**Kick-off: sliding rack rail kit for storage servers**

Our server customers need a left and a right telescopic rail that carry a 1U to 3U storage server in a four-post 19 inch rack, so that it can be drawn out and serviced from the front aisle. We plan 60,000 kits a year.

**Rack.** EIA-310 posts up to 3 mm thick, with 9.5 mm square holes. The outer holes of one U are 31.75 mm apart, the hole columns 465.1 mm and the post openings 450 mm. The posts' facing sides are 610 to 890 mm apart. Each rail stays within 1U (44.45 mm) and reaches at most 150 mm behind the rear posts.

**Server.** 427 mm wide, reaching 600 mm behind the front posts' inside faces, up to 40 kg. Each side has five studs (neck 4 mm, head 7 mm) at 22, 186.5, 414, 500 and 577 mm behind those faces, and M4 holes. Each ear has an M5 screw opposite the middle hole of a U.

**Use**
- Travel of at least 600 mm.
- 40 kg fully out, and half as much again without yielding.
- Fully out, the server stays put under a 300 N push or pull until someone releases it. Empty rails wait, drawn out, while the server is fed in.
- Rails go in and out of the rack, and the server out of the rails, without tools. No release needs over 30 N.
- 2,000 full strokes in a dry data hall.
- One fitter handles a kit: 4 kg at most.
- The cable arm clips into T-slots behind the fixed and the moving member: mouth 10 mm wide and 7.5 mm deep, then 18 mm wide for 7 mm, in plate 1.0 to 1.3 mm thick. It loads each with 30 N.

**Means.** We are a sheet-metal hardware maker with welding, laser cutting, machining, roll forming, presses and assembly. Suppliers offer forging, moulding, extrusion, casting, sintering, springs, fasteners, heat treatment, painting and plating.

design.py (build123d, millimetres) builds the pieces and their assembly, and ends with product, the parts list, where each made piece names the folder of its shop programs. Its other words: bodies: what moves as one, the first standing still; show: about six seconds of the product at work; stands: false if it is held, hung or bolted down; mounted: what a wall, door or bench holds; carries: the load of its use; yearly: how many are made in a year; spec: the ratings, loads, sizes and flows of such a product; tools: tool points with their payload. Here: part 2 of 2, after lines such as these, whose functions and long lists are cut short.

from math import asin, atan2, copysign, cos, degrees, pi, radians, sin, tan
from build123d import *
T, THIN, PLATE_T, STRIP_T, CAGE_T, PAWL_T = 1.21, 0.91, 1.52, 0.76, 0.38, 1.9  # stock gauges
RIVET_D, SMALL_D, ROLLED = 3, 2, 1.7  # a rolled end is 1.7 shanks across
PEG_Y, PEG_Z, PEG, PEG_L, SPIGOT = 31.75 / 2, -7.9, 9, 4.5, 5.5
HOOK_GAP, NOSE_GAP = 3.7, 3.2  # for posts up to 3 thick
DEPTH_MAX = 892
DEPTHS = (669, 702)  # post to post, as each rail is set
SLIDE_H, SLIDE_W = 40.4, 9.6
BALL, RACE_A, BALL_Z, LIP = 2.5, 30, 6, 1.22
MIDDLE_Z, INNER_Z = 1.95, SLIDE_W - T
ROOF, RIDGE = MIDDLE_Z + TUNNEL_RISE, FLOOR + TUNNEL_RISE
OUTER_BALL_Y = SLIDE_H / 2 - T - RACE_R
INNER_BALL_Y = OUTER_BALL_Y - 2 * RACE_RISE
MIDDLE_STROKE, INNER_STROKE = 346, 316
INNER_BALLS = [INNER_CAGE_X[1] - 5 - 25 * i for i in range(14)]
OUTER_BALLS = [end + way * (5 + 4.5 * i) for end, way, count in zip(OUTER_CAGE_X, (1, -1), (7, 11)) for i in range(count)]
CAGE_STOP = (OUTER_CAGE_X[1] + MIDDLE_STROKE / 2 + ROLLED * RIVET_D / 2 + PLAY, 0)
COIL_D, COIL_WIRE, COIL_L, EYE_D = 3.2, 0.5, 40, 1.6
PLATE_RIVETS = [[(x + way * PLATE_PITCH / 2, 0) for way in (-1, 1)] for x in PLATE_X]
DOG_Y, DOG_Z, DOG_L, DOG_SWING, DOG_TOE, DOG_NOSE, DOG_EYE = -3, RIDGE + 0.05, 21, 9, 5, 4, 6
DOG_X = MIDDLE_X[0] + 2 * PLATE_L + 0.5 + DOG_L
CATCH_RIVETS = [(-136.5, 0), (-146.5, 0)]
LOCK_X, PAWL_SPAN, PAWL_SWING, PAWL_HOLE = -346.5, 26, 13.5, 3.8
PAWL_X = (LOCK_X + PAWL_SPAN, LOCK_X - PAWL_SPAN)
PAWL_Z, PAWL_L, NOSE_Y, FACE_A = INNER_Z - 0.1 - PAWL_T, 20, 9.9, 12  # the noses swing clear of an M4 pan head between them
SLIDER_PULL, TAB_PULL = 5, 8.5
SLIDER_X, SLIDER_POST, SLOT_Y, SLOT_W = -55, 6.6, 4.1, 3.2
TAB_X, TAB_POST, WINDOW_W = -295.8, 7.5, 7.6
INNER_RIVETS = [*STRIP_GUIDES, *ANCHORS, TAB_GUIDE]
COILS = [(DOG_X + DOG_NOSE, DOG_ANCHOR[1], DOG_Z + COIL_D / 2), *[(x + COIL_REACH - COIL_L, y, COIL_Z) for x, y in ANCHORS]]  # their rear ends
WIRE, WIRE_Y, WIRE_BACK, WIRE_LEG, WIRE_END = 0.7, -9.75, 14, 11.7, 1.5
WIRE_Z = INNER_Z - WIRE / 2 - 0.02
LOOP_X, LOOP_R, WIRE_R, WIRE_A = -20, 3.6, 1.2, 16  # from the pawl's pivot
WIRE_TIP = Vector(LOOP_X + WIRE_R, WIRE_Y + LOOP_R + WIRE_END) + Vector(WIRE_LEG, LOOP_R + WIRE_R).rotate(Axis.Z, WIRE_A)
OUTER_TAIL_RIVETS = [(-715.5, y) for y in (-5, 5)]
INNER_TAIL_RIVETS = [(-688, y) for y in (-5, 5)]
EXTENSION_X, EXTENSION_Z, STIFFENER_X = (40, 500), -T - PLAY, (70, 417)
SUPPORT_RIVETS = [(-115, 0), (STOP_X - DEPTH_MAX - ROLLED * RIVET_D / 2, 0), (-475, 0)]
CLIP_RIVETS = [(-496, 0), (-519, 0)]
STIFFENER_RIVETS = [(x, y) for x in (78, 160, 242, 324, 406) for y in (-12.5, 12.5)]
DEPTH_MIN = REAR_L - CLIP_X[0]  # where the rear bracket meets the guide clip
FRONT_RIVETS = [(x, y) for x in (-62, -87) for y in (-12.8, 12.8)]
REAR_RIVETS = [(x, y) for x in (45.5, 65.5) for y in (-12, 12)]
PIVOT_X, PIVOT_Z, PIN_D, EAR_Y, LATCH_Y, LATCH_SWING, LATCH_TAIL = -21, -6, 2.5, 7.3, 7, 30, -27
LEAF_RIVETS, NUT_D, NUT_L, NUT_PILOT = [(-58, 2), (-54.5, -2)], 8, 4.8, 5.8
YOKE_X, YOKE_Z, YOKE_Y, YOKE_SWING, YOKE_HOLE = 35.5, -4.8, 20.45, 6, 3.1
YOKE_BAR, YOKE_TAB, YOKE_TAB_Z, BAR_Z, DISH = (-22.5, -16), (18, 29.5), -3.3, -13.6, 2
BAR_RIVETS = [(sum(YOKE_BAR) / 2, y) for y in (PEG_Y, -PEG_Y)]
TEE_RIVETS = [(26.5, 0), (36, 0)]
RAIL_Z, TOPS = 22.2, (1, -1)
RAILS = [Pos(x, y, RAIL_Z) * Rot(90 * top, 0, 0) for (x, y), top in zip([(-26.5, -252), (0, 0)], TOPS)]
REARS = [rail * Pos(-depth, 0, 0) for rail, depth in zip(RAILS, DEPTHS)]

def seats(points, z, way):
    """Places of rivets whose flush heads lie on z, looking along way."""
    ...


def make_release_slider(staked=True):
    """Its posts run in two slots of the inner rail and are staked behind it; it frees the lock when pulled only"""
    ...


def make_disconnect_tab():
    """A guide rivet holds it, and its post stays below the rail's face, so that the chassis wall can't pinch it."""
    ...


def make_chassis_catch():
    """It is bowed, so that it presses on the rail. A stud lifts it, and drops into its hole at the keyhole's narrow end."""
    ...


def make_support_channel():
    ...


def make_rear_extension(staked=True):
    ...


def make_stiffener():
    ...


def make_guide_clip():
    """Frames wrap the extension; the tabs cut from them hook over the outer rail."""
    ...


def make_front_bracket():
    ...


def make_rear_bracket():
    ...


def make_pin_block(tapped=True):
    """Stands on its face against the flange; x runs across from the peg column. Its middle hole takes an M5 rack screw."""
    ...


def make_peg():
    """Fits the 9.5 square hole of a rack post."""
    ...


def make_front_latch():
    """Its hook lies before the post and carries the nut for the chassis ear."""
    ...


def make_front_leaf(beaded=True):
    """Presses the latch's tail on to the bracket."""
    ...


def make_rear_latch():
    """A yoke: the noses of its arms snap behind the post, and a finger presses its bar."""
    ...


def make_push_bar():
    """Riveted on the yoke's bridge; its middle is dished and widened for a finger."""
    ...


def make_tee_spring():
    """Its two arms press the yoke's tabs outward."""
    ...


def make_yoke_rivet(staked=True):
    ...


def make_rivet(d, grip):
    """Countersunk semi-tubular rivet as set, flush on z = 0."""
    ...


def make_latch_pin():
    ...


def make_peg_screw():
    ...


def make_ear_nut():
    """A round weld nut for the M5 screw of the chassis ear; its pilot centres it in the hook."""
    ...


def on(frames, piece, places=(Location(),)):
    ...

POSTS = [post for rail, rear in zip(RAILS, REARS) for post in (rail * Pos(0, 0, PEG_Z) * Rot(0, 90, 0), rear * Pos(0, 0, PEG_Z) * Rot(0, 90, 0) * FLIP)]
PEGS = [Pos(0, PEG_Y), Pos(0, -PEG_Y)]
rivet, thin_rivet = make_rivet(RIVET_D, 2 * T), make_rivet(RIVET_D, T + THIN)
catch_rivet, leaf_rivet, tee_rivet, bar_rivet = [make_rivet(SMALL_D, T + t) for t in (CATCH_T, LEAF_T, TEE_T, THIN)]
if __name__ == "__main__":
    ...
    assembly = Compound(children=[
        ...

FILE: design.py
        *on(RAILS, make_release_slider()),  # Release slider
        *on(RAILS, make_disconnect_tab()),  # Disconnect tab
        *on(RAILS, make_chassis_catch()),  # Chassis catch
        *on(RAILS, make_support_channel()),  # Support channel

        *on(RAILS, make_guide_clip()),  # Guide clip
        *on(REARS, make_rear_extension()),  # Rear extension
        *on(REARS, make_stiffener()),  # Stiffener
        *on(RAILS, make_front_bracket()),  # Front bracket
        *on(REARS, make_rear_bracket()),  # Rear bracket
        *on(POSTS, make_pin_block(), [Pos(0, 0, -T) * Rot(0, 180, 0)]),  # Pin block
        *on(POSTS, make_peg(), PEGS),  # Peg
        *on(POSTS, make_peg_screw(), [peg * Pos(0, 0, PEG_L) for peg in PEGS]),  # Peg screw
        *on(RAILS, make_front_latch()),  # Front latch
        *on(RAILS, make_latch_pin(), [Pos(PIVOT_X, EAR_Y + T, PIVOT_Z) * Rot(-90, 0, 0)]),  # Latch pin
        *on(RAILS, make_ear_nut(), [Pos(HOOK_GAP + T, 0, PEG_Z) * Rot(0, 90, 0)]),  # Ear nut
        *on(RAILS, make_front_leaf()),  # Front leaf spring
        *on(REARS, make_rear_latch()),  # Rear latch
        *on(REARS, make_push_bar()),  # Push bar
        *on(REARS, make_yoke_rivet(), [Pos(YOKE_X, side * YOKE_Y, YOKE_Z) * Rot(side * 90, 0, 0) for side in (1, -1)]),  # Yoke rivet
        *on(REARS, make_tee_spring()),  # Tee spring
        *on(RAILS, rivet, seats(FRONT_RIVETS + SUPPORT_RIVETS, T, 1)),  # Rail rivet
        *on(RAILS, rivet, seats(OUTER_TAIL_RIVETS, 0, -1) + seats(INNER_TAIL_RIVETS, INNER_Z, -1)),  # Tail rivet
        *on(REARS, rivet, seats(REAR_RIVETS, EXTENSION_Z + T, 1)),  # Rear rivet
        *on(RAILS, thin_rivet, seats(CLIP_RIVETS, T, 1)),  # Clip rivet
        *on(REARS, thin_rivet, seats(STIFFENER_RIVETS, EXTENSION_Z, 1)),  # Stiffener rivet
        *on(RAILS, leaf_rivet, seats(LEAF_RIVETS, 0, 1)),  # Leaf rivet
        *on(REARS, tee_rivet, seats(TEE_RIVETS, EXTENSION_Z + T, 1)),  # Tee rivet
        *on(RAILS, catch_rivet, seats(CATCH_RIVETS, SLIDE_W, 1)),  # Catch rivet
        *on(REARS, bar_rivet, seats(BAR_RIVETS, BAR_Z - THIN, -1)),  # Bar rivet
        *on(RAILS, make_rivet(RIVET_D, T + PLATE_T), seats(PLATE_RIVETS[0], ROOF - PLATE_T, -1) + seats(PLATE_RIVETS[1], T + PLATE_T, 1)),  # Plate rivet
        *on(RAILS, make_rivet(RIVET_D, T), seats([CAGE_STOP], 0, -1)),  # Stop rivet
    ])


def made(name, material, finish, **more):
    return {name: {"folder": name.lower().replace(" ", "_"), "material": material, "finish": finish, **more}}


def rivets(size, grams, *names):
    return {name: {"bought": f"countersunk semi-tubular rivet {size}, steel", "material": "zinc steel", "finish": "zinc steel", "grams": grams, "set": True} for name in names}

def one_rail(n):
    """Bodies, joints and steps of assembly of rail 1 or 2."""
    rail, rear, depth, top = RAILS[n - 1], REARS[n - 1], DEPTHS[n - 1], TOPS[n - 1]

    def one(name):
        return f"{name}-{n}"

    def each(name, count):
        return [f"{name}-{(n - 1) * count + i + 1}" for i in range(count)]

    def at(x, y, z, frame=rail):
        return [round(v, 3) for v in (frame * Pos(x, y, z)).position]

    def way(x, y, z):
        return [round(b - a, 3) for a, b in zip(at(0, 0, 0), at(x, y, z))]

    def put(copies, direction=None, travel=20):
        copies = [one(copies)] if isinstance(copies, str) else copies
        return {"put": copies, "from": way(*direction), "travel": travel} if direction else {"put": copies}

    def group(name, *steps):
        return {"group": one(name), "steps": list(steps)}

    def slide(name, base, low, high, **more):
        return {"name": one(name), "type": "slide", "on": base, "moves": one(name), "at": at(-300, 0, BALL_Z), "axis": [1, 0, 0], "range": [low, high], **more}

    def hinge(name, base, point, axis, **more):
        return {"name": one(name), "type": "hinge", "on": base, "moves": one(name), "at": point, "axis": way(*axis), **more}

    def stop(joint, value, *copies):
        return {"joint": one(joint), "at": value, "between": [c if c[-1].isdigit() else one(c) for c in copies]}

    def ball_steps(balls):
        return [put(balls[:len(balls) // 2], (0, top, 0)), put(balls[len(balls) // 2:], (0, -top, 0))]

    def pin_steps(k, outward):
        return [put([pin_blocks[k]], (0, 0, -1)), put(pegs[2 * k:2 * k + 2], (outward, 0, 0)), put(screws[2 * k:2 * k + 2], (outward, 0, 0))]

    pawls, pin_blocks, pegs, screws = each("Pawl", 2), each("Pin block", 2), each("Peg", 4), each("Peg screw", 4)
    outer_balls, inner_balls = each("Outer ball", 2 * len(OUTER_BALLS)), each("Inner ball", 2 * len(INNER_BALLS))
    rail_rivets, tail_rivets, yoke_rivets = each("Rail rivet", 7), each("Tail rivet", 4), each("Yoke rivet", 2)
    inward, outward, ahead, behind, up, down = (0, 0, 1), (0, 0, -1), (1, 0, 0), (-1, 0, 0), (0, 1, 0), (0, -1, 0)
    middle, inner = one("middle"), one("inner")
    springs, coils, plates = each("Pawl spring", 2), each("Return spring", 3), each("Stop plate", 2)
    guides, plate_rivets = each("Guide rivet", 1 + len(INNER_RIVETS)), each("Plate rivet", 4)
    stiffener_rivets = each("Stiffener rivet", len(STIFFENER_RIVETS))
    return {
        "bodies": {
            one("outer cage"): [one("Outer retainer"), *outer_balls[1:]],
            one("outer ball"): outer_balls[:1],
            middle: [*map(one, ("Middle rail", "Mouth guide", "End buffer", "Stop block", "Dog rivet")), plates[0], *plate_rivets[:2], guides[0], coils[0]],
            one("middle lock"): [one("Lock dog")],
            one("inner cage"): [one("Inner retainer"), *inner_balls[1:]],
            one("inner ball"): inner_balls[:1],
            inner: [*map(one, ("Inner rail", "Inner tail", "Chassis catch")), *springs, *coils[1:], *guides[1:],
                    *each("Pawl rivet", 2), *each("Catch rivet", 2), *tail_rivets[2:]],
            one("release"): [one("Release slider"), one("Release strip")],
            one("disconnect"): [one("Disconnect tab"), one("Disconnect strip")],
            one("front pawl"): pawls[:1],
            one("rear pawl"): pawls[1:],
            one("front latch"): [one("Front latch"), one("Ear nut")],
            one("depth"): [*map(one, ("Rear extension", "Stiffener", "Rear bracket", "Tee spring")), pin_blocks[1], *pegs[2:], *screws[2:],
                           *each("Rear rivet", 4), *stiffener_rivets, *each("Tee rivet", 2)],
            one("rear latch"): [one("Rear latch"), one("Push bar"), *each("Bar rivet", 2), *yoke_rivets]},
        "joins": [
            *[[copy, one("Middle rail"), "stake"] for copy in (*map(one, ("Mouth guide", "End buffer", "Stop block", "Dog rivet")), guides[0])],
            *[[copy, one("Inner rail"), "stake"] for copy in each("Pawl rivet", 2) + guides[1:]],
            *[[copy, one("Rear latch"), "stake"] for copy in yoke_rivets],
            [one("Ear nut"), one("Front latch"), "weld"]],
        "joints": [
            slide("middle", "frame", 0, MIDDLE_STROKE),
            slide("outer cage", "frame", 0, MIDDLE_STROKE / 2),
            slide("inner", middle, 0, INNER_STROKE),  # to the lock-out; with the disconnect tab pulled it comes right out
            slide("inner cage", middle, 0, INNER_STROKE / 2),
            hinge("outer ball", one("outer cage"), at(OUTER_BALLS[0], top * OUTER_BALL_Y, BALL_Z), (0, 0, top)),
            hinge("inner ball", one("inner cage"), at(INNER_BALLS[0], top * INNER_BALL_Y, BALL_Z), (0, 0, top)),
            slide("release", inner, 0, SLIDER_PULL, at=at(SLIDER_X, 0, INNER_Z)),
            slide("disconnect", inner, 0, TAB_PULL, at=at(TAB_X, 0, INNER_Z)),
            hinge("middle lock", middle, at(DOG_X, DOG_Y, DOG_Z), outward, range=[0, DOG_SWING]),
            hinge("front pawl", inner, at(PAWL_X[0], 0, PAWL_Z), inward, range=[0, PAWL_SWING]),
            hinge("rear pawl", inner, at(PAWL_X[1], 0, PAWL_Z), outward, range=[0, PAWL_SWING]),
            hinge("front latch", "frame", at(PIVOT_X, 0, PIVOT_Z), down, range=[0, LATCH_SWING]),
            slide("depth", "frame", depth - DEPTH_MAX, depth - DEPTH_MIN, at=at(-400, 0, EXTENSION_Z)),
            hinge("rear latch", one("depth"), at(YOKE_X, 0, YOKE_Z, rear), up, range=[0, YOKE_SWING])],
        "stops": [
            stop("middle", 0, "End buffer", "Outer tail"), stop("middle", MIDDLE_STROKE, *plates), stop("middle lock", DOG_SWING, "Lock dog", "Middle rail"),
            stop("inner", 0, "Inner rail", "Stop block"), stop("inner", INNER_STROKE, pawls[1], "Stop block"),
            stop("release", 0, "Release strip", guides[1]), stop("release", SLIDER_PULL, "Release slider", "Inner rail"),
            stop("disconnect", 0, "Disconnect tab", "Inner rail"), stop("disconnect", TAB_PULL, "Disconnect tab", "Inner rail"),
            stop("front latch", 0, "Front latch", "Front bracket"), stop("front latch", LATCH_SWING, "Front latch", "Middle rail"),
            stop("depth", depth - DEPTH_MIN, "Rear bracket", "Guide clip"), stop("depth", depth - DEPTH_MAX, "Rear extension", rail_rivets[5]),
            stop("rear latch", 0, "Rear latch", pin_blocks[1]), stop("rear latch", YOKE_SWING, "Rear latch", "Rear bracket")],
        "couples": [
            # A ball rolls between two rails, and so takes its retainer half as far
            {"follows": one(f"{row} {follower}"), "drive": drive, "ratio": ratio, "friction": True, "planet": True, "between": [ball, one(race)]}
            for row, drive, ball, race in (("outer", middle, outer_balls[0], "Middle rail"), ("inner", inner, inner_balls[0], "Inner rail"))
            for follower, ratio in (("cage", 0.5), ("ball", 180 / pi / BALL))],
        "followers": [
            {"joint": one("middle lock"), "between": [one("Lock dog"), one("Inner rail"), plates[1]], "toward": 1},
            {"joint": one("front pawl"), "between": [pawls[0], one("Release strip"), one("Stop block")], "toward": -1},
            {"joint": one("rear pawl"), "between": [pawls[1], one("Disconnect strip")], "toward": -1}],
        "springs": [
            *[{"copy": copy, "from": [inner, at(x + side * (LOOP_X + WIRE_BACK), WIRE_Y, WIRE_Z)], "to": [one(pawl), at(x + side * WIRE_TIP.X, WIRE_TIP.Y, WIRE_Z)]}
              for copy, pawl, x, side in zip(springs, ("front pawl", "rear pawl"), PAWL_X, (1, -1))],
            *[{"copy": copy, "from": [one(back), at(x, y, z)], "to": [one(front), at(x + COIL_L, y, z)]}
              for copy, (x, y, z), back, front in zip(coils, COILS, ("middle lock", "inner", "inner"), ("middle", "release", "disconnect"))]],
        # The chassis catch bends too, under a stud of the chassis, which is no piece of the kit
        "bends": [[one("Front leaf spring"), one("Front latch")], [one("Tee spring"), one("Rear latch")], [one("Mouth guide"), one("Inner retainer")]],
        "order": [
            group("inner rail", put("Inner rail"), put("Chassis catch", outward), put(each("Catch rivet", 2), inward), put("Release strip", outward),
                  put(springs, outward), put("Disconnect strip", outward), put("Release slider", outward), put("Disconnect tab", outward),
                  put(pawls, outward), put(each("Pawl rivet", 2) + guides[1:], outward), put(coils[1:], outward),
                  put("Inner tail", inward), put(tail_rivets[2:], outward)),
            # A retainer is filled on a magnetic nest, and stays there until its rail has slid over it and shut the balls in
            group("middle rail", put("Inner retainer"), *ball_steps(inner_balls), put("Middle rail", ahead, 500),
                  put("Stop block", inward), put("Mouth guide", inward), put(plates[:1], outward), put(plate_rivets[:2], outward),
                  put("Lock dog", inward), put([one("Dog rivet"), guides[0]], inward), put(coils[:1], inward), put("End buffer", inward)),
            group("latch", put("Front latch"), put("Ear nut", ahead)),
            group("front bracket", put("Front bracket"), put("@latch", ahead, 40), put("Latch pin", up, 30),
                  put("Front leaf spring", outward), put(each("Leaf rivet", 2), inward), *pin_steps(0, 1)),
            group("yoke", put("Rear latch"), put("Push bar", outward), put(each("Bar rivet", 2), outward)),
            group("extension", put("Rear bracket"), put("Tee spring", outward), put(each("Tee rivet", 2), inward), put("@yoke", outward, 30),
                  *[{"put": [copy], "path": [way(0, -5 * side, 0), way(0, 0, -20)]} for copy, side in zip(yoke_rivets, (1, -1))],
                  *pin_steps(1, -1), put("Rear extension", outward),
                  put(each("Rear rivet", 4), inward), put("Stiffener", ahead, 450), put(stiffener_rivets, inward)),
            group("outer rail", put("Outer rail"), put("Stop rivet", outward), put("Guide clip", behind, 250), put(each("Clip rivet", 2), inward),
                  put("Support channel", outward), put("@front bracket", outward, 30), put(rail_rivets, inward)),
            group("runner", put("Outer retainer"), *ball_steps(outer_balls), put("@outer rail", ahead, 520),
                  put(plates[1:], inward), put(plate_rivets[2:], inward), put("@middle rail", behind, 760),
                  put("Outer tail", inward), put(tail_rivets[:2], outward), put("@extension", behind, 600)),
            # The inner rail enters at the mouth, as in service: the rear pawl rides over the stop block, and the slider swings the front one clear
            group("slide", put("@runner"), put("@inner rail", ahead, 740)),
            put("@slide", outward)]}


LEFT, RIGHT = one_rail(1), one_rail(2)
PLATED, GALVANISED, SPRING = ("steel DC01", "zinc steel"), ("galvanised steel DX51D", "galvanised steel"), ("stainless spring steel 301", "stainless steel")
HARDENED, HEADED = ("case-hardening steel 16MnCr5", "zinc steel"), ("cold-heading steel C10C", "zinc steel")
product = {
    "name": "Sliding rack rail kit",
    "yearly": 60000,
    "pieces": {
        # The three rails are of temper-rolled strip, DC01 C390, which yields at 310 MPa or more
        **made("Outer rail", *PLATED), **made("Middle rail", *PLATED, set=True), **made("Inner rail", *PLATED),
        **made("Outer retainer", *GALVANISED), **made("Inner retainer", *GALVANISED),
        # Of the mouth guide only the two fingers bend
        **made("Mouth guide", "acetal (POM)", "white plastic", set=True, flexible=True), **made("End buffer", "acetal (POM)", "#e8e6cf plastic", set=True),
        **made("Stop block", "alloy steel 42CrMo4", "zinc steel", set=True), **made("Stop plate", *HARDENED),
        **made("Lock dog", "structural steel S355", "zinc steel"), **made("Dog rivet", *HEADED, set=True),
        **made("Guide rivet", *HEADED, set=True), **made("Return spring", "stainless steel 304", "stainless steel"),
        **made("Outer tail", *PLATED), **made("Inner tail", *PLATED),
        **made("Pawl", *HARDENED), **made("Pawl rivet", *HEADED, set=True),
        **made("Pawl spring", *SPRING, flexible=True), **made("Release strip", *GALVANISED), **made("Disconnect strip", *GALVANISED),
        **made("Release slider", "acetal (POM)", "#1553b5 plastic", set=True), **made("Disconnect tab", "acetal (POM)", "#cfd6dc plastic"),
        **made("Chassis catch", *SPRING, flexible=True),
        **made("Support channel", *GALVANISED), **made("Guide clip", *PLATED), **made("Rear extension", *GALVANISED, set=True), **made("Stiffener", *GALVANISED),
        **made("Front bracket", *PLATED), **made("Rear bracket", *PLATED), **made("Pin block", "zinc", "grey zinc"), **made("Peg", "zinc", "zinc"),
        **made("Front latch", "structural steel S355", "zinc steel"), **made("Front leaf spring", "spring steel", "nickel", flexible=True),
        **made("Rear latch", *PLATED), **made("Push bar", *PLATED), **made("Tee spring", "spring steel", "nickel", flexible=True), **made("Yoke rivet", *HEADED, set=True),
        "Outer ball": {"bought": "BALL 2.5"}, "Inner ball": {"bought": "BALL 2.5"},
        "Peg screw": {"bought": "TAPPING 3.5x13"}, "Latch pin": {"bought": "RIVET 2.5x17"},
        "Ear nut": {"bought": "round weld nut M5 x 5, steel", "material": "mild steel S235", "finish": "zinc steel", "grams": 1.2,
                    "threads": [{"male": False, "d": 5, "pitch": 0.8, "from": [0, 0, NUT_L], "to": [0, 0, -0.8]}]},
        **rivets("3 x 4", 0.25, "Rail rivet", "Tail rivet", "Rear rivet", "Plate rivet"), **rivets("3 x 3.5", 0.22, "Clip rivet", "Stiffener rivet"),
        **rivets("2 x 3", 0.08, "Leaf rivet", "Tee rivet", "Catch rivet", "Bar rivet"), **rivets("3 x 2.5", 0.16, "Stop rivet")},
    "bodies": {"frame": ["Outer rail-1", "Outer rail-2"], **LEFT["bodies"], **RIGHT["bodies"]},
    **{key: LEFT[key] + RIGHT[key] for key in LEFT if key != "bodies"},
    "show": [
        {"move": {"depth-1": -150, "depth-2": -120, "front latch-1": LATCH_SWING, "front latch-2": LATCH_SWING, "rear latch-1": YOKE_SWING, "rear latch-2": YOKE_SWING}, "seconds": 1},
        {"move": {"front latch-1": 0, "front latch-2": 0, "rear latch-1": 0, "rear latch-2": 0}, "seconds": 0.4},
        {"move": {"middle-1": MIDDLE_STROKE, "middle-2": MIDDLE_STROKE}, "seconds": 1},
        {"move": {"inner-1": INNER_STROKE, "inner-2": INNER_STROKE}, "seconds": 1.2},
        {"move": {"release-1": SLIDER_PULL, "release-2": SLIDER_PULL}, "seconds": 0.6},
        {"move": {"inner-1": INNER_STROKE - 30, "inner-2": INNER_STROKE - 30}, "seconds": 0.3},
        {"move": {"inner-1": 0, "inner-2": 0, "release-1": 0, "release-2": 0}, "seconds": 0.8},
        {"move": {"middle-1": 0, "middle-2": 0, "depth-1": 0, "depth-2": 0}, "seconds": 1}],
    "carries": [{"on": ["Inner rail-1", "Inner rail-2"], "newtons": 400}],  # a stiff chassis spreads it over five studs a side
    "stands": False,
    "mounted": ["Front bracket-1", "Front bracket-2", "Rear bracket-1", "Rear bracket-2"],  # it is their pegs that stand in the posts
    "spec": {"mates": [["Front bracket-1", "rack 19 rail"], ["Rear bracket-1", "rack 19 rail"], ["Ear nut-1", "M5"]], "rated_kg": 40,
             "swap": {"pull": [1, 0, 0], "grip": "Inner rail-1", "release": "disconnect-1", "tools": False}},
}
